Visit note: contract fabricator, two-shift welding and handling cells

The customer runs its own cells, with its own fitters, and wants a floor-mounted six-axis industrial robot arm. We expect to build 200 a year.

**Work**
- Payload is 6 kg, with its centre of gravity up to 100 mm ahead of the tool face and 100 mm off the tool's axis.
- Reach is 1.4 m from the base's turning axis to the wrist centre.
- The three main axes must do at least 150°/s and the wrist axes 180°/s. The base must turn at least 150° each way.
- Repeatability should be ±0.1 mm.

**Fit**
- Their tools have the ISO 9409-1-40-4-M6 interface.
- The foot must stand on floor plates 500 mm square and take M16 bolts. Connectors may overhang.
- Their hoist limits the robot to 150 kg.
- A separate cabinet, not part of this job, supplies 220 V drive outputs.

**Surroundings**
- There is grinding dust and occasional splashing, so they ask for IP54.
- Cables snag on their fixtures. None may hang outside between elbow and tool.

**Keeping it running**
- If a main axis runs away into the end of its travel, the gearboxes and structure must survive. Only small parts may need changing.
- Those parts, and the cables that flex at the base, must be renewable with the foot bolted down.
- The arm must hold its pose when power fails, and know its position after a weekend switched off.
- They want few kinds of spare drives.

We have our own machining, sheet metal, welding and assembly shops. Outside suppliers cover moulding, forging, foundry work, gear cutting, heat treatment, plating, painting, rubber goods and electronics.

**Design reasoning**

## What 6 kg at 1.4 m asks of each joint

I divide the reach into a 155 mm shoulder offset, a 550 mm lower arm and a forearm 685 mm long and 105 mm above the elbow axis. Stretched out, that is 155 + 550 + √(685² + 105²) = 1,398 mm to the wrist centre.

The worst steady load is the whole arm held level. I estimate 20 kg for the lower arm, 14 for the elbow, 8 for the forearm, 2.7 for the wrist and 6 of payload. At about 0.27, 0.6, 1.0, 1.24 and 1.42 m from the shoulder they give 330 N·m on J2. The same masses put about 110 N·m on J3.

In the wrist, the payload's centre is √(184² + 100²) = 209 mm from the J5 axis, so it needs 12.3 N·m, and the wrist's own weight adds about 0.7. J4 sees the same when the wrist is bent square. J6 needs 6 × 9.81 × 0.1 = 5.9 N·m.

## Drives, with few kinds of spares

J2 gets a size 40E cycloidal reducer, rated at 412 N·m. The next size down, rated at 167, fails at 330 but suits J3. J1 carries no weight in torque, but takes the same reducer and 1.5 kW motor as J2, so one spare serves both. J3 has a 750 W motor. J4, J5 and J6 each have the same 100 W motor and use strain wave units, rated at 16, 15 and 7 N·m. At under 1 kg each, they suit the far end of the arm better than a 4.7 kg cycloidal unit.

The reducers set the limits, not the motors. Before losses, J2's motor gives 4.77 × 121 = 577 N·m, J3's 289, J4's 0.32 × 1.8 × 51 = 29, J5's 26 and J6's 16.

Every motor has a brake and a multi-turn absolute encoder. A battery board under the turret's cover keeps the turn counts. Its socket for a spare cell, for use while the old one is changed, isn't in the model yet.

## One leg beside the turret

A forked lower arm would support the elbow on both sides. But the J2 motor reaches 191 mm to the far side of the centre plane and its drum 216 mm, so the second leg would have to pass outside that. I use one leg on the near side, cranked outward between its hubs, and let the reducers' own main bearings carry the tilt.

The J3 motor could sit at the shoulder and work through a rod. At the elbow its 3.1 kg costs only 3.1 × 9.81 × 0.55 = 17 N·m on J2, and there is no rod to limit the swing. It goes at the elbow.

Five M14 screws hold the arm to the J2 carrier at a mean radius of 44.5 mm. A runaway of 1,875 N·m asks 56 kN of each at a friction of 0.15. A bare 21 mm head would then press on the casting with 355 MPa. A 26 mm hardened washer brings that down to 164 MPa.

## Getting thirteen cables past J1

A hollow reducer would let the cables rise through the middle, but then the motor must stand aside and drive through more gears. I keep the motor on the axis and lead the cables round it. They lie in one flat sleeve, 9 × 73 mm, on edge. It rolls from the base's wall onto a skirt on the turret. Its bend has a radius of 36 mm, which is 5.1 diameters of the thickest cable; the cables are made for 5.

Two conduits carry eight cables past J2 and J3. From the elbow, the wrist's four cables run along the J4 axis, through a sleeve with a 14.5 mm bore. That puts the J4 motor 28 mm to one side, with a 20:36 spur pair. A length of 0.6 m takes the 190° of twist, 317° a metre against the 360° allowed.

## A slim wrist

A motor directly on J5 would stand out about 150 mm from the centre plane. With the two motors lying across the forearm, 155 and 265 mm behind the wrist, and belts under the side covers, the half width is 77 mm. J6 continues through mitre gears on the J5 axis. The cost is a coupling: pitching the wrist also turns J6, which the controller must correct.

The wrist hangs between two 8 mm cheeks. The J5 unit locates it on the far side. The ball bearing on the near side floats, so the two do not fight.

The roll joint has a second bearing 55 mm ahead of the strain wave unit's own. J3's peak torque of 412 N·m, taken wholly as a couple between them, would be 7.5 kN on each. The J3 stop yields at 8 kN against 4.7 at that torque, so a runaway can ask 13 kN, still to be checked against both bearings' static ratings.

## Stops that give way first

Rigid stops would pass a runaway into the reducers. Each main axis instead has a small part that bears the drive's peak torque and yields above it.

On J1 it is a 22 mm steel pin, struck 158 mm from the axis and 51 mm above its boss. Peak torque gives 1,029 / 0.158 = 6.5 kN, or 317 MPa in the pin. It bends fully at 345 × 22³ / 6 / 51 = 12 kN. On J2, two honeycomb buffers crush at 7 kN × 268 mm and 15 kN × 125 mm, both about 1,875 N·m. On J3 a steel finger bends.

## Castings, bar and sheet at 200 a year

The volume doesn't carry die-casting tools, so the large shapes are sand cast, with draft and 3 mm of stock on most machined faces. The base is cast iron, because no axis has to move it. J2 has 82 N·m in hand, and each kilogram at the elbow takes about 6, so the arm castings are A356 aluminium, heat treated to T6. The turret is too, because J1 has to swing it.

Round housings and carriers are turned from 6061 bar, which gives their bearing seats directly. Shafts are C45 and the J4 gears 42CrMo4. Flat covers, brackets and clamps are laser cut, so they need no press tools.

## Assembly and service

The J1 reducer is bolted under the turret, the cable sleeve is laid in the base, and the turret is lowered on. The carrier's screws go in from below. Then come the J1 motor, J2 drive, lower arm, elbow and J3 motor. The roll drive and the wrist are built on the bench. The wrist slides into the fork and is held from both sides.

A 124 × 76 mm opening in the base shows the stop pin and the cable sleeve. The pin's set screw is undone from outside, and the pin is drawn up through a plugged hole in the turret.

## Check against the brief

- **Payload:** met for steady loads: 13.0 N·m against 15 on J5 and 16 on J4, 5.9 against 7 on J6, 330 against 412 on J2, 110 against 167 on J3. Fast cycles are to be tested.
- **Two-shift life:** not shown. The hours of reducers, bearings, belts and flexing cables have to be worked out from the customer's cycles, which we ask for.
- **Reach:** 1,398 mm, which is 1.4 m as rated and 2 mm short if read exactly.
- **Speed:** set at 171°/s for the main axes and 206 to 520°/s for the wrist. This needs up to 3,450 rpm from the large motors and 4,500 from the small ones, above their rated 3,000. The motor order names these speeds. To be tested.
- **Base turn:** met, ±170°.
- **Repeatability:** to be tested. The J4 gears' play adds 0.12 / 18 / 51 rad, or 0.03 mm at 209 mm.
- **Mass:** estimated at 130 kg against 150; to be weighed.
- **Foot and tool interface:** met; the foot is 416 mm square with four 18 mm holes, and the tool face follows the ISO pattern.
- **Supply:** met; all six motors are 220 V.
- **IP54:** to be tested on base, turret, drum, forearm and wrist. Missed on the elbow housing, which is open; only its motors and reducers are sealed. Dust can reach the twisting cables there, so it needs covers, unless the buyer accepts sealed parts alone. The motor order names IP54 with the plugs on.
- **No outside cables beyond the elbow:** met for the robot's own cables; missed for a tool's cables and hoses, which have no way inside. That would take a hollow wrist and a J4 unit with a wider bore, so we ask the buyer whether their tools need it.
- **Holding pose and position:** brakes and battery provided; to be tested.
- **Runaway:** missed in several places. On a level floor the elbow touches down with the lower arm 112° forward, before the arm's buffer lands at 144°. With the arm upright, a rolled forearm touches the turret at an estimated 80.5° down, before its stop at 80.8°. The forward buffer must land by 100° at the latest: a full-speed strike of 210 J, with the arm's weight behind it, crushes it for 210 / (1,875 − 330) rad, or 7.8°. If the drive pushes on with 1,029 N·m, that grows to 210 / (1,875 − 330 − 1,029) rad, or 23°: 51 mm on this 28 mm buffer, and 109 mm on the 50 mm back one. Uncapped, at 25 A, the motor gives 577 × 25 / 8.2 = 1,759 N·m. The cabinet's torque cap and trip time must be settled, and the landing angle and buffer lengths worked out from them. Landing sooner costs the travel beyond and needs a new landing face on the turret. With the buffer where it is, at 100° the face would stand 264 mm ahead of the J1 axis, 74 mm past the disc's rim, so its shape and strength have to be worked out. J3's stop must land sooner too, by an angle to be worked out from the finger's bend. Elsewhere to be tested.
- **Few spare drives:** met for motors, with three types for six axes; missed for reducers, which still need five. Whether J4 to J6 can share a unit has to be worked out.
- **Service with the foot bolted down:** the stop parts can be reached, but drawing out a bent pin and changing the cable sleeve are to be tried on the first robot. A J1 reducer change means lifting the robot, because its screws are underneath. It must then rest on a stand, to be designed before delivery, that also holds the turret, not hang over the fitter.

Four weak spots remain. The elbow meets a level floor with the lower arm 112° forward, so the arm's full 143° needs a pedestal. There the lower arm would touch the connector box past 125° with the base turned beyond 110°, and the foot's corners at 147°, before the forward buffer is crushed, so the controller's limit for J2 is set at 99° forward. Until the buffer lands sooner, a runaway can still pass that limit and strike any of these. With the arm upright and the forearm 80° down, a rolled forearm clears the turret by an estimated 4 mm. With the arm leaning far back, the two conduits may brush each other or the elbow, so their lengths and clamp angles have to be corrected before release.

The model that follows doesn't have the sooner stops of J2 and J3, the stand, the spare cell's socket, covers for the elbow's openings or a way for a tool's cables yet. The stops, the conduits and the buyer's answers on tool cables and the open elbow hold up its release.

design.py (build123d, millimetres) builds the pieces and their assembly, and ends with product, the parts list, where each made piece names the folder of its shop programs. Part 1 of 4:

FILE: design.py
"""Six-axis industrial robot arm, 6 kg payload, 1.4 m reach."""

import math
from collections import defaultdict, namedtuple
from functools import cache

from build123d import *


# ---------------------------------------------------------------- axes
J2_X, J2_Z = 155, 290  # shoulder, ahead of J1 and above the floor
ARM_LENGTH = 550  # J2 to J3
ELBOW_OFFSET = 105  # J3 to the forearm's axis
WRIST_X = 685  # J3 to the wrist centre, along the forearm
FLANGE_X = 84  # wrist centre to the tool face
SWING, LEAN, RISE = -16, 41, 7

# ---------------------------------------------------------------- shop sizes
DRAFT = 1.5
STOCK = 3  # on cast faces that are machined
BLEND = 4  # where two cast forms meet
LEAD = 0.5  # lead-in chamfers
EDGE_BREAK = 0.4  # milled round the castings' machined faces, and left off their solids
SLIP, WIDE_SLIP = 0.04, 0.1  # a spigot is this much under its seat: up to 100 across or bought, and larger
GASKET, SQUEEZED = 1, 0.8  # flat gaskets as cut, and under their covers
PITCH = {3: 0.5, 4: 0.7, 5: 0.8, 6: 1, 8: 1.25, 10: 1.5, 12: 1.75, 14: 2}
CLEAR = {3: 3.4, 4: 4.5, 5: 5.5, 6: 6.6, 8: 9, 10: 11, 14: 15.5}
HEAD = {3: 5.5, 4: 7, 5: 8.5, 6: 10, 8: 13, 10: 16, 14: 21}
SINK = {3: 6, 4: 8, 5: 9.5, 6: 11, 8: 14, 10: 18, 14: 23}

# Round features that start at z of a frame and run along (1) or against (-1) its z.
# kind: drill, spot (it ends in the drill's point), tap, ream, sink (flat-bottomed), seat (a fit with a lead-in) or bore (milled, no fit)
Holes = namedtuple("Holes", "frame z way spots d depth kind", defaults=["drill"])
CENTRE = [(0, 0)]


def polar(radius, angle):
    return radius * math.cos(math.radians(angle)), radius * math.sin(math.radians(angle))


def circle_of(count, diameter, start=0.0):
    return [polar(diameter / 2, start + 360 * k / count) for k in range(count)]


def corners(x, y, about=(0, 0)):
    return [(about[0] + i * x, about[1] + j * y) for i in (-1, 1) for j in (-1, 1)]


def along_x(x=0, y=0, z=0):
    """A frame whose z is +X; its x and y are Y and Z."""
    return Plane((x, y, z), x_dir=(0, 1, 0), z_dir=(1, 0, 0))


def along_y(x=0, y=0, z=0):
    """A frame whose z is +Y; its x and y are X and -Z."""
    return Plane((x, y, z), x_dir=(1, 0, 0), z_dir=(0, 1, 0))


def against_y(x=0, y=0, z=0):
    """A frame whose z is -Y; its x and y are X and Z."""
    return Plane((x, y, z), x_dir=(1, 0, 0), z_dir=(0, -1, 0))


def radial(frame, z, angle):
    """A frame whose z points away from the axis of another."""
    return Plane(frame.location * Pos(0, 0, z) * Rot(0, 0, angle) * Rot(0, 90, 0))


def grease_ports(joint, frames, mouth_z, thread, length, bore=5):
    """A thread for each plug, and a way on into the reducer's room."""
    ports = {f"{joint} grease plug {k + 1}": Holes(frame, mouth_z, -1, CENTRE, 8, thread, "tap") for k, frame in enumerate(frames)}
    return ports | {name.replace("plug", "way"): port._replace(d=bore, depth=length, kind="drill") for name, port in ports.items()}


def output_port(joint, seat, angle, mouth_z):
    """From a well in the middle of a carrier's seat to a plug outside. The joint's other port is on the motor's side, so new grease must cross
    the reducer and drives the old out"""
    well = Holes(seat, 0, -1, CENTRE, 24, 17, "sink")
    return {f"{joint} well": well} | grease_ports(joint, [radial(seat, -13, angle)], mouth_z, 12, mouth_z + 1 - well.d / 2, 8 - PITCH[8])


def zero_mark(frame, surface, spots=CENTRE):
    """Each joint has one on either link; they stand in line at its zero"""
    return Holes(frame, surface + 0.5, -1, spots, 3, 2, "spot")


UNDERSIDE = Plane((0, 0, 0), x_dir=(1, 0, 0), z_dir=(0, 0, -1))

# ---------------------------------------------------------------- bought units
# Cycloidal reducers: z runs from the carrier's output face into the housing.
Cycloidal = namedtuple("Cycloidal", "carrier nose flange_d flange pilot length case_spots case_screw bolts bolt dowel dowel_d motor_z")
RV40 = Cycloidal(135, 160, 190, (15, 39), 160, 76, circle_of(16, 175, 11.25), 8, corners(28, 37) + [(0, -37)], 14, [(0, 37)], 10, 109)
RV20 = Cycloidal(105, 120, 145, (13, 33), 124, 65, circle_of(16, 133, 11.25), 6, [spot for a in (-48, -12, 24) for spot in circle_of(2, 66, a)], 10,
                 circle_of(2, 66, 52), 6, 98)
RV_RATIO = 121
RV_RECESS = 3  # the carrier's seat in its link
PIN_LENGTH = 30  # of the pins in the carriers and under the J3 stop; half of it is pressed in
J3_SEAT_PLAY = 0.2  # the 20E is centred by a round dowel opposite its diamond pin, and its seat only guides it onto them
# Servo motors: z runs from the flange face to the back; the shaft points to -z.
Servo = namedtuple("Servo", "square diagonal flange pilot pilot_h spots screw stator brake encoder_d encoder shaft_d shaft key")
MAIN_MOTOR = Servo(100, 134, 10, 95, 3, circle_of(4, 115, 45), 8, 105, 140, 80, 175, 19, 45, 6)
ELBOW_MOTOR = Servo(80, 105, 8, 70, 3, circle_of(4, 90, 45), 5, 80, 112, 60, 140, 19, 35, 6)
WRIST_MOTOR = Servo(40, 53, 5, 30, 2.5, circle_of(2, 46, 135), 4, 48, 74, 32, 100, 8, 20, 0)
# Strain wave units: outer ring, output ring, their screw circles, and the length over both.
Wave = namedtuple("Wave", "outer_d outer_h outer_spots inner_d inner_spots inner_screw length ratio")
J4_WAVE = Wave(80, 22, circle_of(8, 74, 22.5), 62, circle_of(8, 50, 22.5), 4, 28, 50)
J5_WAVE = Wave(80, 14, circle_of(8, 74, 22.5), 60, circle_of(8, 50, 22.5), 3, 18, 80)
J6_WAVE = Wave(70, 17, circle_of(8, 64)[1:], 50, circle_of(8, 40, 22.5), 3, 23.5, 50)  # its eighth hole stays empty
WAVE_BORE = 30  # pilot in the output ring of the two wrist units
B626, B698, B6805, B6815 = (6, 19, 6), (8, 19, 6), (25, 37, 7), (75, 95, 10)  # ball bearings: bore, outside, width
ROLL_SEAL, SLEEVE_SEAL, TRUNNION_SEAL, SHAFT_SEAL = (75, 95, 7), (18, 24, 4), (25, 37, 5), (8, 16, 5)  # lip seals, likewise
WAVE_WASHER, FLOAT = (15.5, 18.7, 0.2, 1.8), 1  # behind a 698: bore, outside, strip and free height; and its room there
WAVE_TURNS = 3  # nested turns of that strip
# A diamond pin stands beside a pilot or a round dowel. Its two lands bear only across the line to it, so their distance may be 0.075 off.
DIAMOND_PINS = {5: (16, 7, 1), 6: (PIN_LENGTH, PIN_LENGTH // 2, 1), 10: (PIN_LENGTH, PIN_LENGTH // 2, 2)}  # diameter: length, head, land
DIAMOND_PLAY, DIAMOND_FLANK = 0.03, 30  # the head is this much under its hole; angle of its flanks
DIAMOND_PRESS = 0.02  # its shank (r6 in H7) is this much over, so that it can't turn
EARTH_WASHER = (6.4, 11, 0.7)
WASHERS = {3: (3.2, 9, 0.8), 10: (10.5, 18, 1.6), 14: (15, 26, 3)}
CONDUIT_D, HOLDER_SCREWS = 25, circle_of(2, 58)  # the corrugated conduits up the arm, and their holders on turret and elbow

# ---------------------------------------------------------------- base
FOOT, FOOT_H, FOOT_R = 416, 20, 22
BASE_R, BASE_H, BASE_WALL = 190, 127, 10
BASE_FLOOR = 14
BOX_X, BOX_W, BOX_Z, BOX_WALL = -276, 176, (12, 118), 12
PEDESTAL_R, PEDESTAL_H = 76, 30
J1 = Plane.XY.offset(PEDESTAL_H - RV_RECESS)
PEG_AT, PEG_ANGLE = 158, 236  # the turret's stop peg, and opposite it the base's stop pin
# The pin bears the drive's peak torque. Struck at full speed and reach, it yields at 12 kN, under the reducer's shock limit,
# takes the 180 J by bending 15 mm, and is then renewed: its set screw is undone from outside, and it is drawn up through a hole in the turret's disc.
STOP_BOSS, STOP_PIN = (135, 60, 62), (22, 100, 40)  # inner radius, width, top; diameter, length, depth in the boss
PIN_ANGLE, PIN_GROOVE = PEG_ANGLE - 180, (20, 9)  # the groove for the set screw, half way down the seat: diameter, width
PIN_SPOT = [polar(PEG_AT, PIN_ANGLE)]
PORT = Plane((BOX_X, 0, sum(BOX_Z) / 2), x_dir=(0, -1, 0), z_dir=(-1, 0, 0))  # the connector plate's face
PORT_SPOTS = corners(50, 46) + [(-80.5, 0), (80.5, 0)]
RIM_GROOVE = (185, 5, 3)  # radius, width and depth, for the dust seal under the turret
GATE_FLAT = (80, FOOT / 2 - 0.5)  # length and y of the place where the gate is milled off
EARTH_SPOTS, OUTSIDE_EARTH = [(-150, 20), (-150, -20)], [(-150, 160)]  # one for each power plug; one on the foot for the cell's earth
# An opening in the far wall, to see the stop pin and to grease or change the cable band: its face, half sizes and rim
SERVICE, SERVICE_HALF, SERVICE_RIM = along_y(0, 196, 75), (62, 38), 11
SERVICE_SPOTS = corners(42, SERVICE_HALF[1] + SERVICE_RIM / 2) + circle_of(2, 2 * SERVICE_HALF[0] + SERVICE_RIM)
# Round J1 the cables lie in a flat band on edge. It rolls from the base's wall onto the turret's skirt, and slides on a liner
LOOP_OUTER, LOOP_INNER, LOOP_BEND = 176, 104, 320  # radii of its two runs, and the angle where it turns with J1 at zero
LOOP_EASE = 120  # radius from its clamp out to the wall
LINER, LINER_R, LINER_SECTOR, LINER_SPOTS = 5, (101, 128, 177.5), (224, 400), [polar(121, a) for a in (50, 130, 210)]
BAND_CLAMP_AT, BAND_CLAMP_SPOTS = (170, 214), [(-32, -8), (-32, 8)]  # radius and angle
BAND_CLAMP = Plane(Rot(0, 0, BAND_CLAMP_AT[1]) * Pos(BAND_CLAMP_AT[0], 0, BASE_FLOOR))
# J1 is greased from below and vents above: a pipe in a groove under the foot runs from a boss in the wall to the middle of the carrier
PIPE, PIPE_BEND, PIPE_Z = (6, 1), 12, (3.5, J1.origin.Z)  # diameter and wall; radius of its bends; height of its run and of its ends
PIPE_ANGLE, PIPE_SPAN, PIPE_GROOVE, PIPE_BOSS = 148, 176, (8, 7), (156, 22, 44)  # the groove's width and depth; the boss's inner radius, width and top
PIPE_WAY = Plane(Rot(0, 0, PIPE_ANGLE))
FLOOR_BOLTS = corners(182, 182)
BASE_HOLES = {
    "floor bolts": Holes(Plane.XY, 0, 1, FLOOR_BOLTS, 18, FOOT_H),
    "floor dowels": Holes(Plane.XY, 0, 1, [(-150, -186), (150, -186)], 12, FOOT_H, "ream"),
    "carrier bolts": Holes(Plane.XY, 0, 1, RV40.bolts, CLEAR[14], PEDESTAL_H),
    "carrier bolt heads": Holes(Plane.XY, 0, 1, RV40.bolts, SINK[14], 15, "sink"),
    "carrier dowel": Holes(Plane.XY, 0, 1, RV40.dowel, RV40.dowel_d, PEDESTAL_H, "ream"),
    "washer seats": Holes(Plane.XY, FOOT_H + 1, -1, FLOOR_BOLTS, 32, 3, "bore"),
    "carrier seat": Holes(J1, RV_RECESS, -1, CENTRE, RV40.carrier, RV_RECESS, "seat"),
    "earth seats": Holes(Plane.XY, BASE_FLOOR, -1, EARTH_SPOTS, 16, 1.5, "sink"),
    "earth screws": Holes(Plane.XY, BASE_FLOOR - 1.5, -1, EARTH_SPOTS, 4, 8, "tap"),
    "outside earth seat": Holes(Plane.XY, FOOT_H, -1, OUTSIDE_EARTH, 16, 1.5, "sink"),
    "outside earth screw": Holes(Plane.XY, FOOT_H - 1.5, -1, OUTSIDE_EARTH, 6, 11, "tap"),
    "harness clamp": Holes(BAND_CLAMP, 0, -1, BAND_CLAMP_SPOTS, 5, 8.5, "tap"),
    "liner screws": Holes(Plane.XY, BASE_FLOOR, -1, LINER_SPOTS, 4, 8.5, "tap"),
    "stop pin": Holes(Plane.XY, STOP_BOSS[2], -1, PIN_SPOT, STOP_PIN[0], STOP_PIN[2], "ream"),
    "pin's set screw": Holes(radial(Plane.XY, STOP_BOSS[2] - STOP_PIN[2] / 2, PIN_ANGLE), BASE_R + 3, -1, CENTRE, 8, BASE_R + 6 - PEG_AT - STOP_PIN[0] / 2, "tap"),
    "eyebolts": Holes(Plane.XY, 0, 1, corners(188, 118), 12, FOOT_H, "tap"),  # for lifting
    "zero mark": zero_mark(radial(Plane.XY, BASE_H - 9, 0), BASE_R),
    "plate screws": Holes(PORT, 0, -1, PORT_SPOTS, 5, 11, "tap"),
    "service cover screws": Holes(SERVICE, 0, -1, SERVICE_SPOTS, 5, 10, "tap"),
    "pipe ends": Holes(PIPE_WAY, PIPE_Z[0] + PIPE_BEND, 1, [(0, 0), (PIPE_SPAN, 0)], PIPE[0] + 0.1, 20),
    "J1 grease plug": Holes(radial(PIPE_WAY, 33, 0), BASE_R + 3, -1, CENTRE, 8, 13, "tap"),
}

# ---------------------------------------------------------------- turret
DISC_Z, DISC_RIM = 128, 14  # underside, least height of the rim
DISC_DRAFT = 1.2  # flat faces across a parting fall away from it
HOOD_Y, HOOD_WALL, HOOD_REAR, HOOD_R = 80, 9, -152, 12
ROOF_Z, ROOF_SLOPE = 330, 15  # height over J1, and slope
ROOF = Plane(Pos(0, 0, ROOF_Z) * Rot(0, -ROOF_SLOPE, 0))
ROOF_FRONT = 68  # the machined roof ends here
HATCH = (-118, 52, 55)  # from x, to x, half width
HATCH_SPOTS = [(x, y) for x in (-95, -25, 45) for y in (-62, 62)] + [(-131, 0)]
CARRIER_Y = -93  # output faces of J2 and J3
J2 = along_y(J2_X, CARRIER_Y, J2_Z)
RING_R = 97  # round the two large reducers
MOTOR_Y = CARRIER_Y + RV40.motor_z  # face of the J2 motor and of the drum
BULKHEAD, ELBOW_BULKHEAD = MOTOR_Y, 12
DRUM_R, DRUM_END_R, DRUM_LENGTH, DRUM_WALL, DRUM_FLANGE = 92, 78, 200, 5, 9
DRUM_SPOTS = [polar(63, a) for a in (-90, 0, 90)]
DRUM_PORT_D, DRUM_PORT_AT = 34, (34, 135)  # it passes the J2 motor's plugs; distance from the drum's flange, and angle
DRUM_PORT = radial(J2, RV40.motor_z + DRUM_PORT_AT[0], DRUM_PORT_AT[1])
ARCH = (5, 182, 66, 82, -155)  # x, z, bore, width, face
POSTS = [(-111, 22, -140), (-66, 14, -128)]  # x, width, face
POST_TOP = 219
ZERO_PAD = (16, 32)  # the pad on the front of the shoulder ring: stand-out, height
FOOT_RIB = (124, 8, 7)  # along the hood's foot, from the arch forward: end, stand-out, height
DISC_PAD = (174, 28, 7)  # the pad in front of the hood: end, half width, height
GUIDE_WAY, GUIDE_D, GUIDE_SPOTS = Plane(Rot(0, 0, -12) * Pos(-121, 0, DISC_Z)), 40, [(0, -25), (0, 25)]
HARNESS_AT, HARNESS_D = (-88, 228), 36  # x and z of the harness in the far wall
HARNESS_WAY = along_y(HARNESS_AT[0], HOOD_Y - HOOD_WALL, HARNESS_AT[1])
ADAPTER_H = 12
ADAPTER_SPOTS = corners(67, 20) + corners(20, 67)
ADAPTER_Z = RV40.motor_z - ADAPTER_H
PEG_SPOT, PEG_SEAT, PEG_GRIP = [polar(PEG_AT, PEG_ANGLE)], (24, 6), 13  # seat of its spigot; underside to washer
PIN_WAY, PIN_WAY_STEP = [polar(144, 72)], (62, 3)  # a plugged hole over the stop pin; bore and height of the step that its plug rests on
J2_STOPS = (-90.5, 144)  # where the lower arm's buffers land: on the rear post, and on an anvil at the disc's rim
ANVIL = (80, 111, 139, -126)  # its face as the arm meets it: the arm's x, from z, to z; and the y of its end
SKIRT, SKIRT_Z, SKIRT_SEAM = 2.5, (16.5, 120), (115, 2)  # sheet, from and to, angle and width of the seam
SKIRT_HOLE = 5  # for M4, with room for what rolling shifts
SKIRT_CLAMP_ANGLE = 205
SKIRT_SCREWS = [(angle, 104) for angle in (SKIRT_SEAM[0] - 10, SKIRT_SEAM[0] + 10, SKIRT_CLAMP_ANGLE + 90, SKIRT_CLAMP_ANGLE + 180)]  # angle, z
SKIRT_CLAMP_SCREWS = [(SKIRT_CLAMP_ANGLE, z) for z in (99, 111)]
J1_PORT = Plane(Rot(0, 0, 120) * Pos(108, 0, 144) * Rot(0, 45, 0))  # slanting down from the disc's far side
TURRET_HOLES = {
    "J1 seat": Holes(J1, RV40.flange[1], 1, CENTRE, RV40.pilot, RV40.motor_z - RV40.flange[1], "seat"),
    "J1 case screws": Holes(J1, RV40.flange[1], 1, RV40.case_spots, 8, 18, "tap"),
    "adapter screws": Holes(J1, RV40.motor_z, 1, ADAPTER_SPOTS, 6, 14, "tap"),
    "guide tube": Holes(GUIDE_WAY, 0, 1, CENTRE, GUIDE_D, 22, "seat"),
    "peg screw": Holes(Plane.XY, DISC_Z, 1, PEG_SPOT, CLEAR[10], 17),
    "peg seat": Holes(Plane.XY, DISC_Z, 1, PEG_SPOT, *PEG_SEAT, "seat"),
    "peg screw head": Holes(Plane.XY, DISC_Z + 24, -1, PEG_SPOT, 20, 24 - PEG_GRIP, "sink"),
    "pin way": Holes(Plane.XY, DISC_Z + PIN_WAY_STEP[1], -1, PIN_WAY, *PIN_WAY_STEP, "bore"),
    "pin way's plug": Holes(Plane.XY, DISC_Z + 18, -1, PIN_WAY, ARCH[2], 18 - PIN_WAY_STEP[1], "bore"),
    "J2 flange room": Holes(J2, 5, 1, CENTRE, 2 * RING_R + 8, RV40.flange[1] - 5, "bore"),
    "J2 seat": Holes(J2, RV40.flange[1], 1, CENTRE, RV40.pilot, 39, "seat"),
    "J2 case screws": Holes(J2, RV40.flange[1], 1, RV40.case_spots, 8, 18, "tap"),
    "drum face": Holes(J2, RV40.motor_z + 70, -1, CENTRE, 2 * DRUM_R + 2, 70, "bore"),
    "J2 motor pilot": Holes(J2, RV40.motor_z, -1, CENTRE, MAIN_MOTOR.pilot, BULKHEAD + 2, "seat"),
    "J2 motor screws": Holes(J2, RV40.motor_z, -1, MAIN_MOTOR.spots, 8, BULKHEAD + 2, "tap"),
    "drum screws": Holes(J2, RV40.motor_z, -1, DRUM_SPOTS, 6, BULKHEAD + 2, "tap"),
    "J2 cable way": Holes(DRUM_PORT, DRUM_R, 1, CENTRE, DRUM_PORT_D, 16),
    "cover screws": Holes(ROOF, 0, -1, HATCH_SPOTS, 5, 14, "tap"),
    "guide screws": Holes(GUIDE_WAY, 0, 1, GUIDE_SPOTS, 4, 9, "tap"),
    "holder screws": Holes(HARNESS_WAY, HOOD_WALL, -1, HOLDER_SCREWS, 4, HOOD_WALL + 1.5, "tap"),
    **{f"skirt screw {k + 1}": Holes(radial(Plane.XY, z, angle), RING_R, -1, CENTRE, 4, 10, "tap")
       for k, (angle, z) in enumerate(SKIRT_SCREWS + SKIRT_CLAMP_SCREWS)},
    "J1 zero mark": zero_mark(radial(Plane.XY, DISC_Z + 6, 0), BASE_R),
    "J2 zero mark": zero_mark(radial(J2, 53, 0), RING_R + ZERO_PAD[0] - 1),
    **grease_ports("J1", [J1_PORT], 6, 20, 52),
    **grease_ports("J2", [radial(J2, 87, -75)], RING_R + 1, 12, 30),
}

# ---------------------------------------------------------------- lower arm: x across, z from J2 to J3
ARM_HALF, HUB2_R, HUB3_R = 63, 89, 63
ARM_PARTING = -120
HUB_BACK = CARRIER_Y + RV_RECESS
ARM_FACE = [(-110, -124), (8, -124), (118, -195), (415, -195), (525, -129), (630, -129)]  # z, y of the rib tops
ARM_BACK = [(-110, HUB_BACK + STOCK), (70, HUB_BACK + STOCK), (135, -119), (440, -119), (496, HUB_BACK + STOCK), (630, HUB_BACK + STOCK)]
PAD_Y, DISH_Y = -127, ARM_PARTING  # floors of the two hubs
PAD_HALF, DISH_R = 42, 52
# The recess between the ribs: z, y of its floor, half width there, y of its top, half width there
RECESS = [(-10, PAD_Y, 42, -140, 44), (56, PAD_Y, 41, -165, 46), (118, -163, 27, -200, 42), (415, -163, 27, -200, 42), (492, DISH_Y, 35, -156, 43),
          (530, DISH_Y, 38, -140, 43)]
CHANNEL_HALF, CHANNEL_Y = 42, -149  # the cable channel in the back
ARM_J2, ARM_J3 = along_y(0, CARRIER_Y, 0), along_y(0, CARRIER_Y, ARM_LENGTH)
# Two conduits end under a bracket in the channel, between the sweeps of the hood and the elbow; their cables turn about there
BRACKET_Z, BRACKET_SHEET, BRACKET_HALF, BRACKET_FOOT = 338.5, 4, 34, 36
BRACKET_SCREWS = [(x, 24) for x in (-22, 0, 22)]  # x, and z from the bracket
TURN_AT, TURN_R, LOWER_LEAN, UPPER_LEAN = (3, -98), 32, 30, 45
SADDLES = [Pos(*TURN_AT) * Rot(0, 0, lean) * Pos(x, y) for lean, x, y in ((LOWER_LEAN, TURN_R, 8), (UPPER_LEAN, -TURN_R, 42))]
SADDLE_SCREWS = [(-21, 0), (21, 0)]
# J2 stops on two crush buffers on the arm's back. Each bears the drive's peak torque and the arm's weight (1360 N m), crushes at 1875 N m, under the
# shock limits of J2 and J3, takes 210 J within 7.8 degrees, and is then renewed. Diameter, length and stud; newtons; seat
BACK_BUFFER, BACK_CRUSH, BACK_BUFFER_AT = (30, 50, 8), 7000, Plane((-18.5, -108, 268), x_dir=(0, 1, 0), z_dir=(-1, 0, 0))
FORWARD_BUFFER, FORWARD_CRUSH = (30, 28, 8), 15000
FORWARD_BUFFER_AT = along_x(ANVIL[0] - FORWARD_BUFFER[1], -109, sum(ANVIL[1:3]) / 2)
LUG_HALF, LUG_TOP = 18, HUB_BACK - 1
# While the back buffer crushes, the turret's posts pass through a gap in the rear rib, and its arch into a scallop
RIB_GAP, SCALLOP = (118, 296), (50, (-86, 163), -159)  # from z, to z; radius, centre, y of its floor
# J3 stops on a steel finger, on a pad across the arm's back, which two strikers on the elbow meet. It bears the drive's peak torque (4.7 kN). Struck at
# full speed and reach, it yields at 8 kN, under the reducer's shock limit, takes 40 J by bending 5 mm, and is then renewed
STRIKERS, STRIKER_SEAT, STRIKER_EAR = [(-70, -56), (70, -56)], (18, 5), 18
STOP_AT, STOP_PAD = 120, (52, 18)  # from J3 down the arm; half width and half length of the pad
STOP_SCREWS, STOP_DOWELS = [(-14, STOP_AT), (14, STOP_AT)], [(-36, STOP_AT), (36, STOP_AT)]
CHANNEL_END = ARM_LENGTH - STOP_AT - STOP_PAD[1] - 2
J2_GRIP, J3_GRIP = 17, 15  # carrier to washer
ARM_HOLES = {
    "J2 seat": Holes(ARM_J2, RV_RECESS, -1, CENTRE, RV40.carrier, RV_RECESS, "seat"),
    "J3 seat": Holes(ARM_J3, RV_RECESS, -1, CENTRE, RV20.carrier + J3_SEAT_PLAY, RV_RECESS, "seat"),
    "J2 bolts": Holes(ARM_J2, 0, -1, RV40.bolts, CLEAR[14], 36),
    "J2 dowel": Holes(ARM_J2, 0, -1, RV40.dowel, RV40.dowel_d, 36, "ream"),
    "J3 bolts": Holes(ARM_J3, 0, -1, RV20.bolts, CLEAR[10], 29),
    "J3 dowel": Holes(ARM_J3, 0, -1, RV20.dowel, RV20.dowel_d, 29, "ream"),
    "bracket screws": Holes(along_y(0, CHANNEL_Y, BRACKET_Z), 0, -1, [(x, -z) for x, z in BRACKET_SCREWS], 4, 7.5, "tap"),
    "J3 stop screws": Holes(ARM_J3, RV_RECESS, -1, STOP_SCREWS, 10, 23, "tap"),
    "J3 stop dowels": Holes(ARM_J3, RV_RECESS, -1, STOP_DOWELS, 10, 15, "ream"),
    "J2 bolt heads": Holes(ARM_J2, -40, 1, RV40.bolts, WASHERS[14][1] + 0.5, 40 - J2_GRIP, "sink"),
    "J3 bolt heads": Holes(ARM_J3, -29, 1, RV20.bolts, WASHERS[10][1] + 1, 29 - J3_GRIP, "sink"),
    "forward buffer seat": Holes(FORWARD_BUFFER_AT, 15, -1, CENTRE, 2 * LUG_HALF + 2, 15, "sink"),
    "forward buffer stud": Holes(FORWARD_BUFFER_AT, 0, -1, CENTRE, FORWARD_BUFFER[2], 15, "tap"),
    "back buffer seat": Holes(BACK_BUFFER_AT, 5, -1, CENTRE, 2 * LUG_HALF + 2, 5, "sink"),
    "back buffer stud": Holes(BACK_BUFFER_AT, 0, -1, CENTRE, BACK_BUFFER[2], 15, "tap"),
    **output_port("J2", ARM_J2, 180, HUB2_R),
    **output_port("J3", ARM_J3, -90, HUB3_R),
    "J2 zero mark": zero_mark(radial(ARM_J2, -12, 0), HUB2_R),
    "J3 zero mark": zero_mark(radial(ARM_J3, -12, 180), HUB3_R),
}

# ---------------------------------------------------------------- elbow: x along J4, from above J3
J3 = along_y(0, CARRIER_Y, -ELBOW_OFFSET)
J4 = along_x()
ELBOW_Y = -(CARRIER_Y + RV20.flange[1])  # half width over the two machined sides
ELBOW_REAR, ELBOW_FRONT = -128, 131
BARREL = [(ELBOW_REAR, 53), (-92, 57), (25, 59), (100, 61.5), (ELBOW_FRONT + STOCK, 61.5)]  # x, radius
BARREL_INSIDE, REAR_OPENING = 53, 90
FRAME, WINDOW = (-89, 27, -45, 48), (-72, 10, -28, 36)  # x from, to, z from, to
J3_R, J3_TOP, J3_FAR, J3_FLARE = 82, -30, 28, 8  # its sides flare out to two ears round the strikers
GUSSET = [(55, -50), (128, -50), (128, -64), (74, -136)]
TOP_BOSSES = [(-111, 61, 7), (-64, 68, 11), (85, 66, 11)]  # x, height, radius
ROLL_SPIGOT, ROLL_REAR, ROLL_FRONT, ROLL_R = 104, 76, 183, 63
ROLL_SPOTS, ROLL_DOWEL = circle_of(8, 113, 22.5), [(0, 56.5)]
ELBOW_COVER_SPOTS = [(x, -z) for x in (-80, 18) for z in (-30, 38)]
ELBOW_HOLES = {
    "J3 seat": Holes(J3, RV20.flange[1], 1, CENTRE, RV20.pilot, 34, "seat"),
    "J3 case screws": Holes(J3, RV20.flange[1], 1, RV20.case_spots, 6, 13, "tap"),
    "striker seats": Holes(J3, RV20.flange[1], 1, STRIKERS, *STRIKER_SEAT, "seat"),
    "striker threads": Holes(J3, RV20.flange[1] + STRIKER_SEAT[1], 1, STRIKERS, 10, 19.5, "tap"),
    "J3 motor face": Holes(J3, RV20.motor_z + 6, -1, CENTRE, 110, 6, "bore"),
    "J3 motor pilot": Holes(J3, RV20.motor_z, -1, CENTRE, ELBOW_MOTOR.pilot, ELBOW_BULKHEAD + 2, "seat"),
    "J3 motor screws": Holes(J3, RV20.motor_z, -1, ELBOW_MOTOR.spots, 5, ELBOW_BULKHEAD + 2, "tap"),
    "cover screws": Holes(along_y(0, ELBOW_Y), 0, -1, ELBOW_COVER_SPOTS, 4, 9, "tap"),
    "roll seat": Holes(J4, ELBOW_FRONT, -1, CENTRE, ROLL_SPIGOT, 25, "seat"),
    "roll screws": Holes(J4, ELBOW_FRONT, -1, ROLL_SPOTS, 5, 12, "tap"),
    "roll dowel": Holes(J4, ELBOW_FRONT, -1, ROLL_DOWEL, 4, 8, "ream"),
    "eyebolt": Holes(Plane.XY, TOP_BOSSES[1][1] + 0.5, -1, [(TOP_BOSSES[1][0], 0)], 8, 20, "tap"),  # right through, for DIN 580 M8
    "zero mark": zero_mark(radial(J3, 43, 180), J3_R - 1),
    **grease_ports("J3", [radial(J3, 76, 160)], J3_R + 1, 12, 31),
}

# ---------------------------------------------------------------- forearm, in the elbow's coordinates
ROOT_X, ROOT_H, ROOT_R, ROOT_SPIGOT, ROOT_BORE = 205, 12, 57, 64, 38
ROOT_SPOTS = corners(31, 38) + corners(16, 46.5)
ROOT_DOWEL = [(41, 0)]
SIDE_Y = 50  # the machined sides
COVER_REAR, COVER_TIP = 356, WRIST_X + 60
REAR_HALF, TIP_HALF = 28, 35
FIN_HALF = 6
NECK_HALF, SIDE_RIB = (40, 44), (54, 48, 9)  # half width at the root and at the covers; the side ribs' likewise, and their half height
FORK_X, FORK_Y, FORK_R = 600, 42, 10
J5_MOTOR_X, J6_MOTOR_X = WRIST_X - 155, WRIST_X - 265  # for belts of 400 and 620
MOTOR_WINDOW, PLATE_SCREWS = (58, 44), (35, 12)
COVER_SPOTS = [(COVER_REAR + 5, 0), (COVER_TIP - 5, 0)] + [(472, -26), (472, 26), (590, -28), (590, 28)]
FAR_SIDE, NEAR_SIDE = along_y(0, SIDE_Y), against_y(0, -SIDE_Y)
J5_SPOT = [(WRIST_X, 0)]
CAP_PILOT, CAP_SPOTS = 45, circle_of(4, 52, 45)
FOREARM_HOLES = {
    "root screws": Holes(J4, ROOT_X, 1, ROOT_SPOTS, CLEAR[6], ROOT_H),
    "root dowel": Holes(J4, ROOT_X, 1, ROOT_DOWEL, 5, 8, "ream"),
    "far cover screws": Holes(FAR_SIDE, 0, -1, COVER_SPOTS, 3, 11.5, "tap"),
    "J5 plate screws": Holes(FAR_SIDE, 0, -1, corners(*PLATE_SCREWS, (J5_MOTOR_X, 0)), 4, 11, "tap"),
    "J5 carrier seat": Holes(FAR_SIDE, 0, -1, J5_SPOT, WAVE_BORE, 12, "seat"),
    "J5 spline screws": Holes(along_y(WRIST_X, SIDE_Y), 0, -1, J5_WAVE.inner_spots, CLEAR[3], 9),
    "near cover screws": Holes(NEAR_SIDE, 0, -1, COVER_SPOTS, 3, 11.5, "tap"),
    "J6 plate screws": Holes(NEAR_SIDE, 0, -1, corners(*PLATE_SCREWS, (J6_MOTOR_X, 0)), 4, 11, "tap"),
    "bearing cap seat": Holes(NEAR_SIDE, 0, -1, J5_SPOT, CAP_PILOT, 12, "seat"),
    "bearing cap screws": Holes(against_y(WRIST_X, -SIDE_Y), 0, -1, CAP_SPOTS, 3, 9, "tap"),
    "zero mark": zero_mark(UNDERSIDE, TIP_HALF - 0.5, [(WRIST_X, -(FORK_Y + SIDE_Y) / 2)]),
}
COVER_H, COVER_WALL, COVER_LUG, COVER_STOCK = 26, 3.5, 7, 2  # the cast ceiling is 3.3 clear of the motors' shafts

# ---------------------------------------------------------------- wrist, about the wrist centre
WRIST_REAR, WRIST_FRONT, WRIST_Y, WRIST_Z = -46, 57, 41, 46
J5_SEAT_Y, TRUNNION_Y, J6_SEAT_X = 24, -35, 45
TRUNNION_D, TRUNNION_SPOTS, NOSE_D = 44, circle_of(4, 36, 45), 24
J5_RING_D, J5_RING_H = 42, 8  # carries the inner bearing of the J5 shaft
WRIST_HOLES = {
    "J5 seat": Holes(along_y(), WRIST_Y, -1, CENTRE, J5_WAVE.outer_d, WRIST_Y - J5_SEAT_Y, "seat"),
    "J5 ring seat": Holes(along_y(), J5_SEAT_Y, -1, CENTRE, J5_RING_D, J5_RING_H, "seat"),
    "J5 screws": Holes(along_y(), J5_SEAT_Y, -1, J5_WAVE.outer_spots, 3, 7, "tap"),
    "trunnion room": Holes(along_y(), -WRIST_Y, 1, CENTRE, TRUNNION_D + 1, WRIST_Y + TRUNNION_Y, "bore"),
    "trunnion seat": Holes(along_y(), TRUNNION_Y, 1, CENTRE, NOSE_D, 18, "seat"),
    "trunnion screws": Holes(along_y(), TRUNNION_Y, 1, TRUNNION_SPOTS, 3, 8, "tap"),
    "J6 seat": Holes(along_x(), WRIST_FRONT, -1, CENTRE, J6_WAVE.outer_d, WRIST_FRONT - J6_SEAT_X, "seat"),
    "J6 shaft way": Holes(along_x(), J6_SEAT_X, -1, CENTRE, NOSE_D + 1, 31, "bore"),
    "J6 screws": Holes(along_x(), J6_SEAT_X, -1, J6_WAVE.outer_spots, 3, 8.5, "tap"),
    "zero marks": zero_mark(UNDERSIDE, WRIST_Z + 0.6, [(0, 7 - WRIST_Y), (WRIST_FRONT - 7, 0)]),
    **grease_ports("J5", [radial(along_y(), 0, a) for a in (90, 180)], WRIST_Z + 1.5, 12, 30),  # underneath and behind
}


# ================================================================ features used by many pieces
def mouth(holes, spot):
    """The place of one hole: its origin at the mouth, its z pointing out of the metal."""
    return holes.frame.location * Pos(*spot, holes.z) * (Rot(180, 0, 0) if holes.way > 0 else Rot(0, 0, 0))


def pilot_depth(holes):
    return holes.depth + 3 * PITCH[holes.d]


@cache
def hole_body(d, depth, kind):
    r = d / 2
    points = [(0, 0), (r, 0), (r, -depth), (0, -depth)]
    if kind == "seat":
        points[1:2] = [(r + LEAD, 0), (r, -LEAD)]
    if kind == "spot":
        points[3] = (0, -depth - 0.3 * d)
    if kind == "tap":
        core, end = (d - PITCH[d]) / 2, -depth - 3 * PITCH[d]
        points[3:] = [(core, -depth), (core, end), (0, end)]
    return turned(points)


def drill(*patterns):
    """Cuts hole patterns into the part that is being built."""
    for holes in patterns:
        add([mouth(holes, spot) * hole_body(holes.d, holes.depth, holes.kind) for spot in holes.spots], mode=Mode.SUBTRACT)


def outline(points, radius=0):
    """A closed polygon; a third number in a point rounds that corner."""
    with BuildSketch() as sketch:
        Polygon(*[p[:2] for p in counterclockwise(points)], align=None)
        for p in points:
            if r := (p[2] if len(p) > 2 else radius):
                fillet(sketch.vertices().sort_by_distance((*p[:2], 0))[0], r)
    return sketch.sketch


def counterclockwise(points):
    area = sum(a[0] * b[1] - b[0] * a[1] for a, b in zip(points, [*points[1:], points[0]]))
    return list(points) if area > 0 else list(points)[::-1]


def rectangle(x0, x1, y0, y1, radius=0):
    return outline([(x0, y0), (x1, y0), (x1, y1), (x0, y1)], radius)


def about_centre(half_x, half_y, radius, more=0):
    return rectangle(-half_x - more, half_x + more, -half_y - more, half_y + more, radius)


def disc(radius, at=(0, 0)):
    return Pos(*at) * Face(Wire.make_circle(radius))


def slot(length, width, at):
    with BuildSketch() as sketch:
        with Locations(at):
            SlotCenterToCenter(length, width)
    return sketch.sketch


def turned(points):
    """The body of revolution about z of a closed (radius, z) outline."""
    with BuildPart() as part:
        revolve(Plane.XZ * outline(points), Axis.Z)
    return part.part


def prism(sketch, plane, ahead, behind=0, draft=DRAFT):
    """A sketch drawn out to one or both sides of a plane, narrowing by the draft."""
    with BuildPart() as part:
        if behind:
            extrude(sketch, amount=behind, taper=draft)
            mirror(about=Plane.XY, mode=Mode.REPLACE)
        if ahead:
            extrude(sketch, amount=ahead, taper=draft)
    return plane.location * part.part.solid()


def block(x0, x1, y0, y1, z0, z1):
    return Solid.make_box(x1 - x0, y1 - y0, z1 - z0, Plane((x0, y0, z0)))


def slope(length, angle=DRAFT):
    return length * math.tan(math.radians(angle))


# ================================================================ castings
# Each has its outside and its cored room as cast, with stock on the faces that are then machined.
@cache
def base_outside():
    top, parting = BASE_H + STOCK, BOX_Z[0]
    with BuildPart() as part:
        flare = BASE_R + slope(top - FOOT_H)
        add(turned([(0, parting), (BASE_R + slope(top - parting), parting), (BASE_R, top), (0, top)]))
        box = prism(rectangle(BOX_X - 2 * STOCK, -120, -BOX_W / 2 - 1, BOX_W / 2 + 1), Plane.XY.offset(parting), BOX_Z[1] - parting)
        add(box.fillet(8, box.edges().group_by(Axis.Z)[-1].filter_by(Axis.X)))
        fillet(part.edges(Select.NEW), BLEND)
        height = SERVICE.origin.Z + SERVICE_HALF[1] + SERVICE_RIM + 1 - parting
        half, face = SERVICE_HALF[0] + SERVICE_RIM + 1 + slope(height), SERVICE.origin.Y + STOCK + slope(height)
        add(prism(rectangle(-half, half, 120, face, 3), Plane.XY.offset(parting), height))
        fillet(part.edges(Select.NEW), BLEND - 1)
        add(turned([(0, parting), (flare + 9, parting), (flare + 9, FOOT_H), (flare, FOOT_H, 8), (flare - 1, FOOT_H + 30), (0, FOOT_H + 30)]))
        foot = prism(rectangle(-FOOT / 2, FOOT / 2, -FOOT / 2, FOOT / 2, FOOT_R), Plane.XY.offset(parting), FOOT_H - parting, parting + STOCK, 2)
        add(foot.fillet(3, foot.edges().group_by(Axis.Z)[-1]))
    return part.part


def service_outline(rim=0):
    return about_centre(*SERVICE_HALF, 8, rim)


@cache
def base_room():
    top, inside, crown = BASE_H + STOCK, BASE_R - BASE_WALL, PEDESTAL_H + STOCK
    with BuildPart() as part:
        add(turned([(0, crown), (PEDESTAL_R, crown, 2), (PEDESTAL_R + 1, BASE_FLOOR, 6), (inside + 2, BASE_FLOOR, 4), (inside, top), (inside, top + 30),
                    (0, top + 30)]))
        for angle, (reach, width, height), radius in ((PIN_ANGLE, STOP_BOSS, 16), (PIPE_ANGLE, PIPE_BOSS, 8)):
            boss = prism(rectangle(reach, inside + 22, -width / 2, width / 2, radius), Plane.XY, height, draft=0)
            add(Rot(0, 0, angle) * boss, mode=Mode.SUBTRACT)
        half = BOX_W / 2 - BOX_WALL - 1
        extrude(along_x(BOX_X - 30) * rectangle(-half, half, BOX_Z[0] + BOX_WALL, BOX_Z[1] - BOX_WALL, 8), amount=150)
        add(prism(service_outline(), SERVICE.offset(-34), 50, draft=0) & base_outside())
    return part.part


def make_base():
    with BuildPart() as part:
        add(base_outside())
        add(base_room(), mode=Mode.SUBTRACT)
        add(block(BOX_X, FOOT, -FOOT, FOOT, 0, BASE_H), mode=Mode.INTERSECT)  # foot, rim and box face
        add(block(-100, 100, SERVICE.origin.Y, FOOT, FOOT_H + STOCK, BASE_H), mode=Mode.SUBTRACT)
        extrude(Plane.XY.offset(PEDESTAL_H) * disc(PEDESTAL_R + 5), amount=10, mode=Mode.SUBTRACT)
        r, width, depth = RIM_GROOVE
        extrude(Plane.XY.offset(BASE_H) * (disc(r + width / 2) - disc(r - width / 2)), amount=depth, dir=(0, 0, -1), mode=Mode.SUBTRACT)
        extrude(Plane.XY * slot(GATE_FLAT[0], 20, (0, GATE_FLAT[1] + 10)), amount=FOOT_H, mode=Mode.SUBTRACT)
        width, depth = PIPE_GROOVE
        extrude(PIPE_WAY * slot(PIPE_SPAN, width, (PIPE_SPAN / 2, 0)), amount=depth, mode=Mode.SUBTRACT)
        for x in (width / 2, PIPE_SPAN - width / 2):
            extrude(PIPE_WAY * slot(width, width, (x, 0)), amount=PIPE_Z[0] + PIPE_BEND, mode=Mode.SUBTRACT)
        drill(*BASE_HOLES.values())
    return part.part


def make_grease_pipe():
    (d, wall), (low, top) = PIPE, PIPE_Z
    with BuildPart() as part:
        with BuildLine(Plane.XZ) as path:
            FilletPolyline((0, top), (0, low), (PIPE_SPAN, low), (PIPE_SPAN, top), radius=PIPE_BEND)
        sweep(Plane.XY.offset(top) * (disc(d / 2) - disc(d / 2 - wall)), path.line)
    return part.part


def roof(x, above=0):
    return ROOF_Z + slope(x, ROOF_SLOPE) + above


def drafted_disc(radius, z0, z1):
    """Round about z; both faces fall away from a parting at y = 0, to z0 and z1 at the rim."""
    rise = slope(radius, DISC_DRAFT)
    wedge = outline([(-radius - 1, z0), (0, z0 - rise), (radius + 1, z0), (radius + 1, z1), (0, z1 + rise), (-radius - 1, z1)])
    return prism(wedge, Plane.YZ.offset(-radius - 1), 2 * radius + 2, draft=0) & prism(disc(radius), Plane.XY.offset(z0 - 10), z1 - z0 + 20, draft=0)


@cache
def turret_outside():
    rim, ring_top = DISC_Z + DISC_RIM, J1.origin.Z + RV40.flange[1]
    x, z, bore, width, face = ARCH
    with BuildPart() as part:
        # disc, and the ring under it for the J1 reducer
        add(drafted_disc(BASE_R + 1, DISC_Z - 2, rim) & turned([(0, 100), (BASE_R, 100), (BASE_R, rim - 1, 4), (BASE_R - 11, rim + 5), (0, rim + 5)]))
        add(drafted_disc(RING_R + STOCK, ring_top - 2, DISC_Z))
        # hood
        profile = outline([(HOOD_REAR, 135), (HOOD_REAR, 272, 24), (-138, roof(-138, 4), 14), (100, roof(100, 4)), (J2_X + 30, 300), (J2_X + 30, 212),
                           (136, 180, 26), (146, 135)])
        hood = prism(profile, Plane.XZ, HOOD_Y, HOOD_Y)
        add(hood.fillet(HOOD_R, [e for e in hood.edges() if abs(e.center().Y) > HOOD_Y - 0.1 and e.center().Z > 140 and e.center().X < 0]))
        split(bisect_by=Plane.XZ)  # the hood's foot is blended on one half
        fillet(part.edges().filter_by(lambda e: rim < e.center().Z < rim + 4 and -HOOD_Y - 1 < e.center().Y < -1 and abs(e.center().X) < 160), BLEND)
        mirror(about=Plane.XZ)
        end, half, height = DISC_PAD
        add(prism(outline([(130, 135), (end, 135), (end, rim + 5 + height, 4), (130, rim + 5 + height)]), Plane.XZ, half, half))
        # the anvil runs out from the pad to the rim
        landed, start = Pos(J2_X, J2_Z) * Rot(0, 0, -J2_STOPS[1]), half - 8
        struck = ANVIL[0] - slope(-FORWARD_BUFFER_AT.origin.Y - start, DISC_DRAFT)
        head, foot = [(landed * Pos(struck, level)).position for level in ANVIL[1:3]]
        anvil = outline([(130, foot.Y), (foot.X, foot.Y, 3), (head.X, head.Y, 3), (130, head.Y)])
        add(prism(anvil, Plane.XZ.offset(start), -ANVIL[3] - start, draft=DISC_DRAFT))
        # shoulder ring with its zero pad, and the hollow that the drum lies in
        far = MOTOR_Y + STOCK
        add(prism(disc(RING_R + 1, (J2_X, J2_Z)), Plane.XZ, 57, far))
        fillet(part.edges(Select.NEW), BLEND)
        add(prism(rectangle(J2_X + RING_R - 10, J2_X + RING_R + ZERO_PAD[0], J2_Z - 8, J2_Z - 8 + ZERO_PAD[1], 4), Plane.XZ, 50, 6))
        fillet(part.edges(Select.NEW), BLEND)
        add(prism(disc(DRUM_R + 8, (J2_X, J2_Z)), Plane.XZ.offset(-far - 70), 70, draft=2), mode=Mode.SUBTRACT)
        # arch round the side opening, and the two posts
        arch = outline([(x - width / 2, 135), (x + width / 2, 135), (x + width / 2, z + width / 2 + 1, width / 2 - 0.5),
                        (x - width / 2, z + width / 2 + 1, width / 2 - 0.5)])
        boss = prism(arch, Plane.XZ.offset(HOOD_Y - 10), -face - HOOD_Y + 10)
        add(boss.fillet(2.5, boss.faces().sort_by(Axis.Y)[0].edges()))
        fillet(part.edges(Select.NEW), BLEND - 1)
        end, out, height = FOOT_RIB
        rib = prism(rectangle(x + width / 2 - 6, end, 135, rim + 5 + height, 4), Plane.XZ.offset(HOOD_Y - 10), 10 + out)
        add(rib.fillet(3, rib.faces().sort_by(Axis.Y)[0].edges()))
        for at, wide, end in POSTS:
            post = prism(rectangle(at - wide / 2 - 1, at + wide / 2 + 1, 135, POST_TOP + 1, 5), Plane.XZ.offset(HOOD_Y - 10), -end - HOOD_Y + 10)
            add(post.fillet(3, post.faces().sort_by(Axis.Y)[0].edges()))
            fillet(part.edges(Select.NEW), BLEND - 1)
        # grease chamber of J2, and the hole for its motor
        r, start, hole = RV40.pilot / 2 - STOCK, CARRIER_Y - 5, MAIN_MOTOR.pilot / 2 - STOCK - 1
        floor = MOTOR_Y - BULKHEAD - start
        chamber = [(0, 0), (r + 1.5, 0), (r - 0.5, 80), (72, 80), (71.5, floor, 5), (hole, floor), (hole + 1, floor + far + 1), (0, floor + far + 1)]
        add(along_y(J2_X, start, J2_Z) * turned(chamber), mode=Mode.SUBTRACT)
    return part.part

@cache
def turret_room():
    floor, half, wall = J1.origin.Z + RV40.motor_z + 12, HOOD_Y - HOOD_WALL, HOOD_WALL
    x, z, bore, width, face = ARCH
    with BuildPart() as part:
        profile = outline([(HOOD_REAR + wall, floor, 5), (HOOD_REAR + wall, roof(HOOD_REAR + wall, -14), 10), (90, roof(90, -11)), (125, 220), (125, floor, 6)])
        extrude(Plane.XZ * profile, amount=half, both=True)
        fillet(part.edges().filter_by(lambda e: abs(e.center().Y) > half - 0.1 and e.center().X < 0), 4)
        extrude(Plane.XZ * disc(DRUM_R + 11.5, (J2_X, J2_Z)), amount=HOOD_Y, both=True, mode=Mode.SUBTRACT)
        # hatch, the way for the J1 motor, the J1 seat, the side opening and the way for the harness
        extrude(Plane.XY.offset(roof(HATCH[0], -22)) * rectangle(HATCH[0], HATCH[1], -HATCH[2], HATCH[2], 10), amount=100)
        way = MAIN_MOTOR.square / 2 + 4
        extrude(Plane.XY.offset(floor + 2) * rectangle(-way, way, -way, way, 12), amount=-20)
        seat = J1.origin.Z + RV40.motor_z - STOCK
        add(turned([(0, 30), (RV40.pilot / 2 - STOCK, 30), (RV40.pilot / 2 - STOCK, seat, 3), (0, seat)]))
        extrude(Plane.XZ.offset(half - 8) * disc(bore / 2, (x, z)), amount=-face - half + 35)
        extrude(Plane.XZ.offset(8 - half) * disc(HARNESS_D / 2, HARNESS_AT), amount=-40)
    return part.part


def make_turret():
    ring_top = J1.origin.Z + RV40.flange[1]
    with BuildPart() as part:
        add(turret_outside())
        add(turret_room(), mode=Mode.SUBTRACT)
        under = [(0, 40), (BASE_R + 5, 40), (BASE_R + 5, DISC_Z), (RING_R, DISC_Z), (RING_R, ring_top), (0, ring_top)]
        add(turned(under), mode=Mode.SUBTRACT)
        add(ROOF * block(-170, ROOF_FRONT, -100, 100, 0, 12), mode=Mode.SUBTRACT)
        drill(*TURRET_HOLES.values())
    return part.part


def side_profile(points, close_at, radius=40):
    """A (z, y) line closed at y = close_at, drawn out right across the arm."""
    ends = (points[0][0], points[-1][0])
    sketch = outline([(close_at, ends[0], 0), *[(y, z, 0 if z in ends else radius) for z, y in points], (close_at, ends[1], 0)])
    return prism(sketch, Plane.YZ.offset(-120), 240, draft=0)


@cache
def buffer_lugs():
    """They rise from the channel's floor and lean on the front rib."""
    (front, _, low), (back, _, high) = FORWARD_BUFFER_AT.origin, BACK_BUFFER_AT.origin
    half, rib = LUG_HALF + 1, front + STOCK
    plans = [rectangle(front - 32, rib, low - half, low + half, 5),
             outline([(back - STOCK - 1, high - half), (back + 16, high - half), (rib, high - 8), (rib, high + 8), (back + 16, high + half),
                      (back - STOCK - 1, high + half)], 5)]
    return [prism(plan, Plane.XZ.offset(2 - CHANNEL_Y), 0, LUG_TOP + 2 - CHANNEL_Y) for plan in plans]


@cache
def arm_outside():
    parting = Plane.XZ.offset(-ARM_PARTING)
    with BuildSketch() as plan:
        with BuildLine():
            x, z = polar(HUB2_R, 15)
            ThreePointArc((-x, z), (0, -HUB2_R), (x, z))
            waist = z + (x - ARM_HALF) / math.tan(math.radians(15))
            FilletPolyline((x, z), (ARM_HALF, waist), (ARM_HALF, ARM_LENGTH), radius=150)
            ThreePointArc((ARM_HALF, ARM_LENGTH), (0, ARM_LENGTH + HUB3_R), (-ARM_HALF, ARM_LENGTH))
            FilletPolyline((-ARM_HALF, ARM_LENGTH), (-ARM_HALF, waist), (-x, z), radius=150)
        make_face()
    sections = [Plane.XY.offset(z) * outline([(-low, floor, BLEND), (low, floor, BLEND), (high, top), (-high, top)]) for z, floor, low, top, high in RECESS]
    lip = ARM_FACE[-1][1]
    dish = [(0, DISH_Y), (DISH_R - 1, DISH_Y, 3), (DISH_R, lip + 1.5, 2), (DISH_R + 2, lip - 0.5), (DISH_R + 3, -160), (0, -160)]
    with BuildPart() as part:
        add(prism(plan.sketch, parting, 80, 40))
        add(side_profile(ARM_FACE, -220), mode=Mode.SUBTRACT)
        add(side_profile(ARM_BACK, -60), mode=Mode.SUBTRACT)
        front = [e for f in part.faces() if f.normal_at().Y < -0.5 for e in f.edges()]
        fillet([e for e in front if sum(e.is_same(other) for other in front) == 1], 2.5)
        (x, z), at = STOP_PAD, ARM_LENGTH - STOP_AT
        add([*buffer_lugs(), prism(rectangle(-x, x, at - z, at + z, 6), parting, 0, HUB_BACK + STOCK - ARM_PARTING)])
        # the pad on the shoulder hub, the recess between the ribs, and the dish in the elbow hub
        add(prism(rectangle(-PAD_HALF - 1, PAD_HALF + 1, -54, 50, 12), parting, ARM_PARTING - PAD_Y, draft=10))
        loft(sections, ruled=True, mode=Mode.SUBTRACT)
        fillet(part.edges(Select.NEW), 2.5)
        add(along_y(0, 0, ARM_LENGTH) * turned(dish), mode=Mode.SUBTRACT)
    return part.part


@cache
def arm_channel():
    floor = [(60, -80), (84, -112), (140, CHANNEL_Y), (CHANNEL_END + 10, CHANNEL_Y)]
    half, out, (low, high), (radius, centre, depth) = CHANNEL_HALF + 3, -ARM_HALF - 20, RIB_GAP, SCALLOP
    plan = outline([(-half, 92), (half, 92), (half, CHANNEL_END), (-half, CHANNEL_END), (-half, high, 6), (out, high, 8), (out, low, 8), (-half, low, 6)], 18)
    with BuildPart() as part:
        add(prism(plan, Plane.XZ.offset(85), 75, draft=3))
        add(side_profile(floor, -60, 20), mode=Mode.INTERSECT)
        fillet(part.edges(Select.NEW), BLEND)
        scallop = prism(disc(radius, centre), Plane.XZ.offset(85), -85 - depth, draft=3)
        add(scallop.fillet(BLEND, scallop.faces().sort_by(Axis.Y)[0].edges()) & block(out + 5, 0, depth, 0, 0, high))
        add(buffer_lugs(), mode=Mode.SUBTRACT)
    return part.part


def make_lower_arm():
    with BuildPart() as part:
        add(arm_outside())
        add(arm_channel(), mode=Mode.SUBTRACT)
        add(block(-120, 120, HUB_BACK, 0, -120, 640), mode=Mode.SUBTRACT)
        drill(*ARM_HOLES.values())
    return part.part


@cache
def elbow_outside():
    side, centre = ELBOW_Y + STOCK, (0, -ELBOW_OFFSET)
    with BuildSketch() as housing:
        with BuildLine():
            x, drop = polar(J3_R, J3_FLARE)
            z = centre[1] - drop
            ear = x + slope(J3_TOP - z, J3_FLARE)
            ThreePointArc((-x, z), (0, centre[1] - J3_R), (x, z))
            FilletPolyline((x, z), (ear, J3_TOP), (-ear, J3_TOP), (-x, z), radius=STRIKER_EAR)
        make_face()
    with BuildPart() as part:
        barrel = [(0, ELBOW_REAR - 1.5), *[(r, x, 6 if x == ELBOW_REAR else 0) for x, r in BARREL], (0, BARREL[-1][0] + 1.5)]
        add(J4 * turned(barrel))
        add(prism(rectangle(*FRAME, 14), Plane.XZ, side, side))
        fillet(part.edges(Select.NEW), BLEND)
        add(prism(housing.sketch, Plane.XZ, side, J3_FAR))
        add(prism(disc(76, centre), Plane.XZ.offset(30), side - 30))
        add(prism(outline(GUSSET, 3), Plane.XZ, 6, 6, 8))
        fillet(part.edges(Select.NEW), BLEND - 1)
        for x, top, r in TOP_BOSSES:
            add(Pos(x, 0, 0) * turned([(0, 50), (r + 4, 50), (r, top, 2), (0, top + 0.5)]))
            fillet(part.edges(Select.NEW), (r - 1) / 2)
        # grease chamber of J3, and the hollow for its motor
        r, floor = RV20.pilot / 2 - STOCK, RV20.motor_z - ELBOW_BULKHEAD
        add(J3 * turned([(0, 25), (r + 1, 25), (r, 65), (55, 65), (54.5, floor, 5), (0, floor)]), mode=Mode.SUBTRACT)
        hollow = prism(disc(59.5, centre), Plane.XZ.offset(-side - 1), side + 1 - CARRIER_Y - RV20.motor_z - STOCK, draft=2)
        add(hollow & block(-70, 70, 0, 70, -170, FRAME[2] - 1), mode=Mode.SUBTRACT)
    return part.part


@cache
def elbow_room():
    seat = ROLL_SPIGOT / 2 - STOCK
    with BuildPart() as part:
        inside = [(0, ELBOW_REAR - 30), (REAR_OPENING / 2, ELBOW_REAR - 30), (REAR_OPENING / 2, ELBOW_REAR + 9), (BARREL_INSIDE - 3, -90)]
        inside += [(BARREL_INSIDE, 10), (BARREL_INSIDE, 107), (seat, 111), (seat, ELBOW_FRONT + 35), (0, ELBOW_FRONT + 35)]
        add(J4 * turned(inside))
        extrude(Plane.XZ * rectangle(*WINDOW, 9), amount=ELBOW_Y + 30, both=True)
        extrude(Plane.XZ * disc(75, (0, -ELBOW_OFFSET)), amount=ELBOW_Y, both=True, mode=Mode.SUBTRACT)
    return part.part


ELBOW_NEAR_FACE = [(-110, -200), (110, -200), (110, -28), (45, -28, 10), (45, 70), (-110, 70)]


def make_elbow_housing():
    with BuildPart() as part:
        add(elbow_outside())
        add(elbow_room(), mode=Mode.SUBTRACT)
        extrude(Plane.XZ.offset(ELBOW_Y) * outline(ELBOW_NEAR_FACE), amount=10, mode=Mode.SUBTRACT)
        add(block(-110, 45, ELBOW_Y, 80, -70, 70), mode=Mode.SUBTRACT)
        add(block(ELBOW_FRONT, 150, -80, 80, -80, 80), mode=Mode.SUBTRACT)
        drill(*ELBOW_HOLES.values())
    return part.part


@cache
def cover_outline(inset=0):
    """The side view of the forearm's covers."""
    small, large = REAR_HALF - inset, TIP_HALF - inset
    rear, front = COVER_REAR + REAR_HALF, COVER_TIP - TIP_HALF
    angle = 90 + math.degrees(math.asin((large - small) / (front - rear)))
    (x0, y0), (x1, y1) = polar(small, angle), polar(large, angle)
    with BuildSketch() as sketch:
        with BuildLine():
            ThreePointArc((rear + x0, y0), (rear - small, 0), (rear + x0, -y0))
            Line((rear + x0, -y0), (front + x1, -y1))
            ThreePointArc((front + x1, -y1), (front + large, 0), (front + x1, y1))
            Line((front + x1, y1), (rear + x0, y0))
        make_face()
    return sketch.sketch


def beam_section(x, half_y, half_z, radius):
    lean = slope(half_z)
    return along_x(x) * outline([(half_y, 0), (half_y - lean, half_z, radius), (lean - half_y, half_z, radius), (-half_y, 0),
                                 (lean - half_y, -half_z, radius), (half_y - lean, -half_z, radius)])


@cache
def forearm_outside():
    side, flange = SIDE_Y + STOCK, ROOT_X + ROOT_H
    with BuildPart() as part:
        # the body between the covers, open for the fork
        extrude(Plane.XZ * cover_outline(), amount=side, both=True)
        half, gap = side - 0.1, FORK_Y - 4
        plan = outline([(300, -half), (800, -half), (800, -gap), (FORK_X + 4, -gap, 8), (FORK_X + 4, gap, 8), (800, gap), (800, half), (300, half)])
        add(prism(plan, Plane.XY, 40, 40), mode=Mode.INTERSECT)
        # neck with its side ribs, root flange and the two fins
        loft([beam_section(flange - 2, NECK_HALF[0], 27, 10), beam_section(COVER_REAR + 50, NECK_HALF[1], REAR_HALF, 6)])
        root, end, height = SIDE_RIB
        ribs = prism(outline([(flange - 2, -root), (COVER_REAR + 20, -end), (COVER_REAR + 20, end), (flange - 2, root)]), Plane.XY, height, height)
        add(ribs.fillet(BLEND, [e for e in ribs.edges() if e.length > 120 and abs(e.center().Z) > 1]))
        add([J4 * drafted_disc(ROOT_R, ROOT_X - 2, flange + 2), J4 * drafted_disc(ROOT_SPIGOT / 2 + STOCK, ROOT_X - 5, ROOT_X)])
        fins = outline([(flange, 1 - ROOT_R), (flange + 14, 1 - ROOT_R, 40), (COVER_REAR + 20, 1 - REAR_HALF), (COVER_REAR + 20, REAR_HALF - 1),
                        (flange + 14, ROOT_R - 1, 40), (flange, ROOT_R - 1)])
        add(prism(fins, Plane.XZ, 10, 10, 0) & prism(rectangle(ROOT_X, 400, -FIN_HALF - 0.7, FIN_HALF + 0.7), Plane.XY, 60, 60))
        fillet(part.edges(Select.NEW).filter_by(lambda e: e.length > 100), BLEND - 1)
    return part.part


@cache
def forearm_room():
    with BuildPart() as part:
        sections = [(ROOT_X + 24, 33, 20), (COVER_REAR + 10, 37, 23), (COVER_REAR + 30, 40, 23.5), (FORK_X - 10, 41, 23.5)]
        loft([along_x(x) * rectangle(-y, y, -z, z, 6) for x, y, z in sections], ruled=True)
        extrude(along_x(ROOT_X - 35) * disc(ROOT_BORE / 2), amount=65)
        for x in (J5_MOTOR_X, J6_MOTOR_X):
            w, h = MOTOR_WINDOW
            extrude(Plane.XZ * rectangle(x - w / 2, x + w / 2, -h / 2, h / 2, 5), amount=SIDE_Y + 25, both=True)
    return part.part
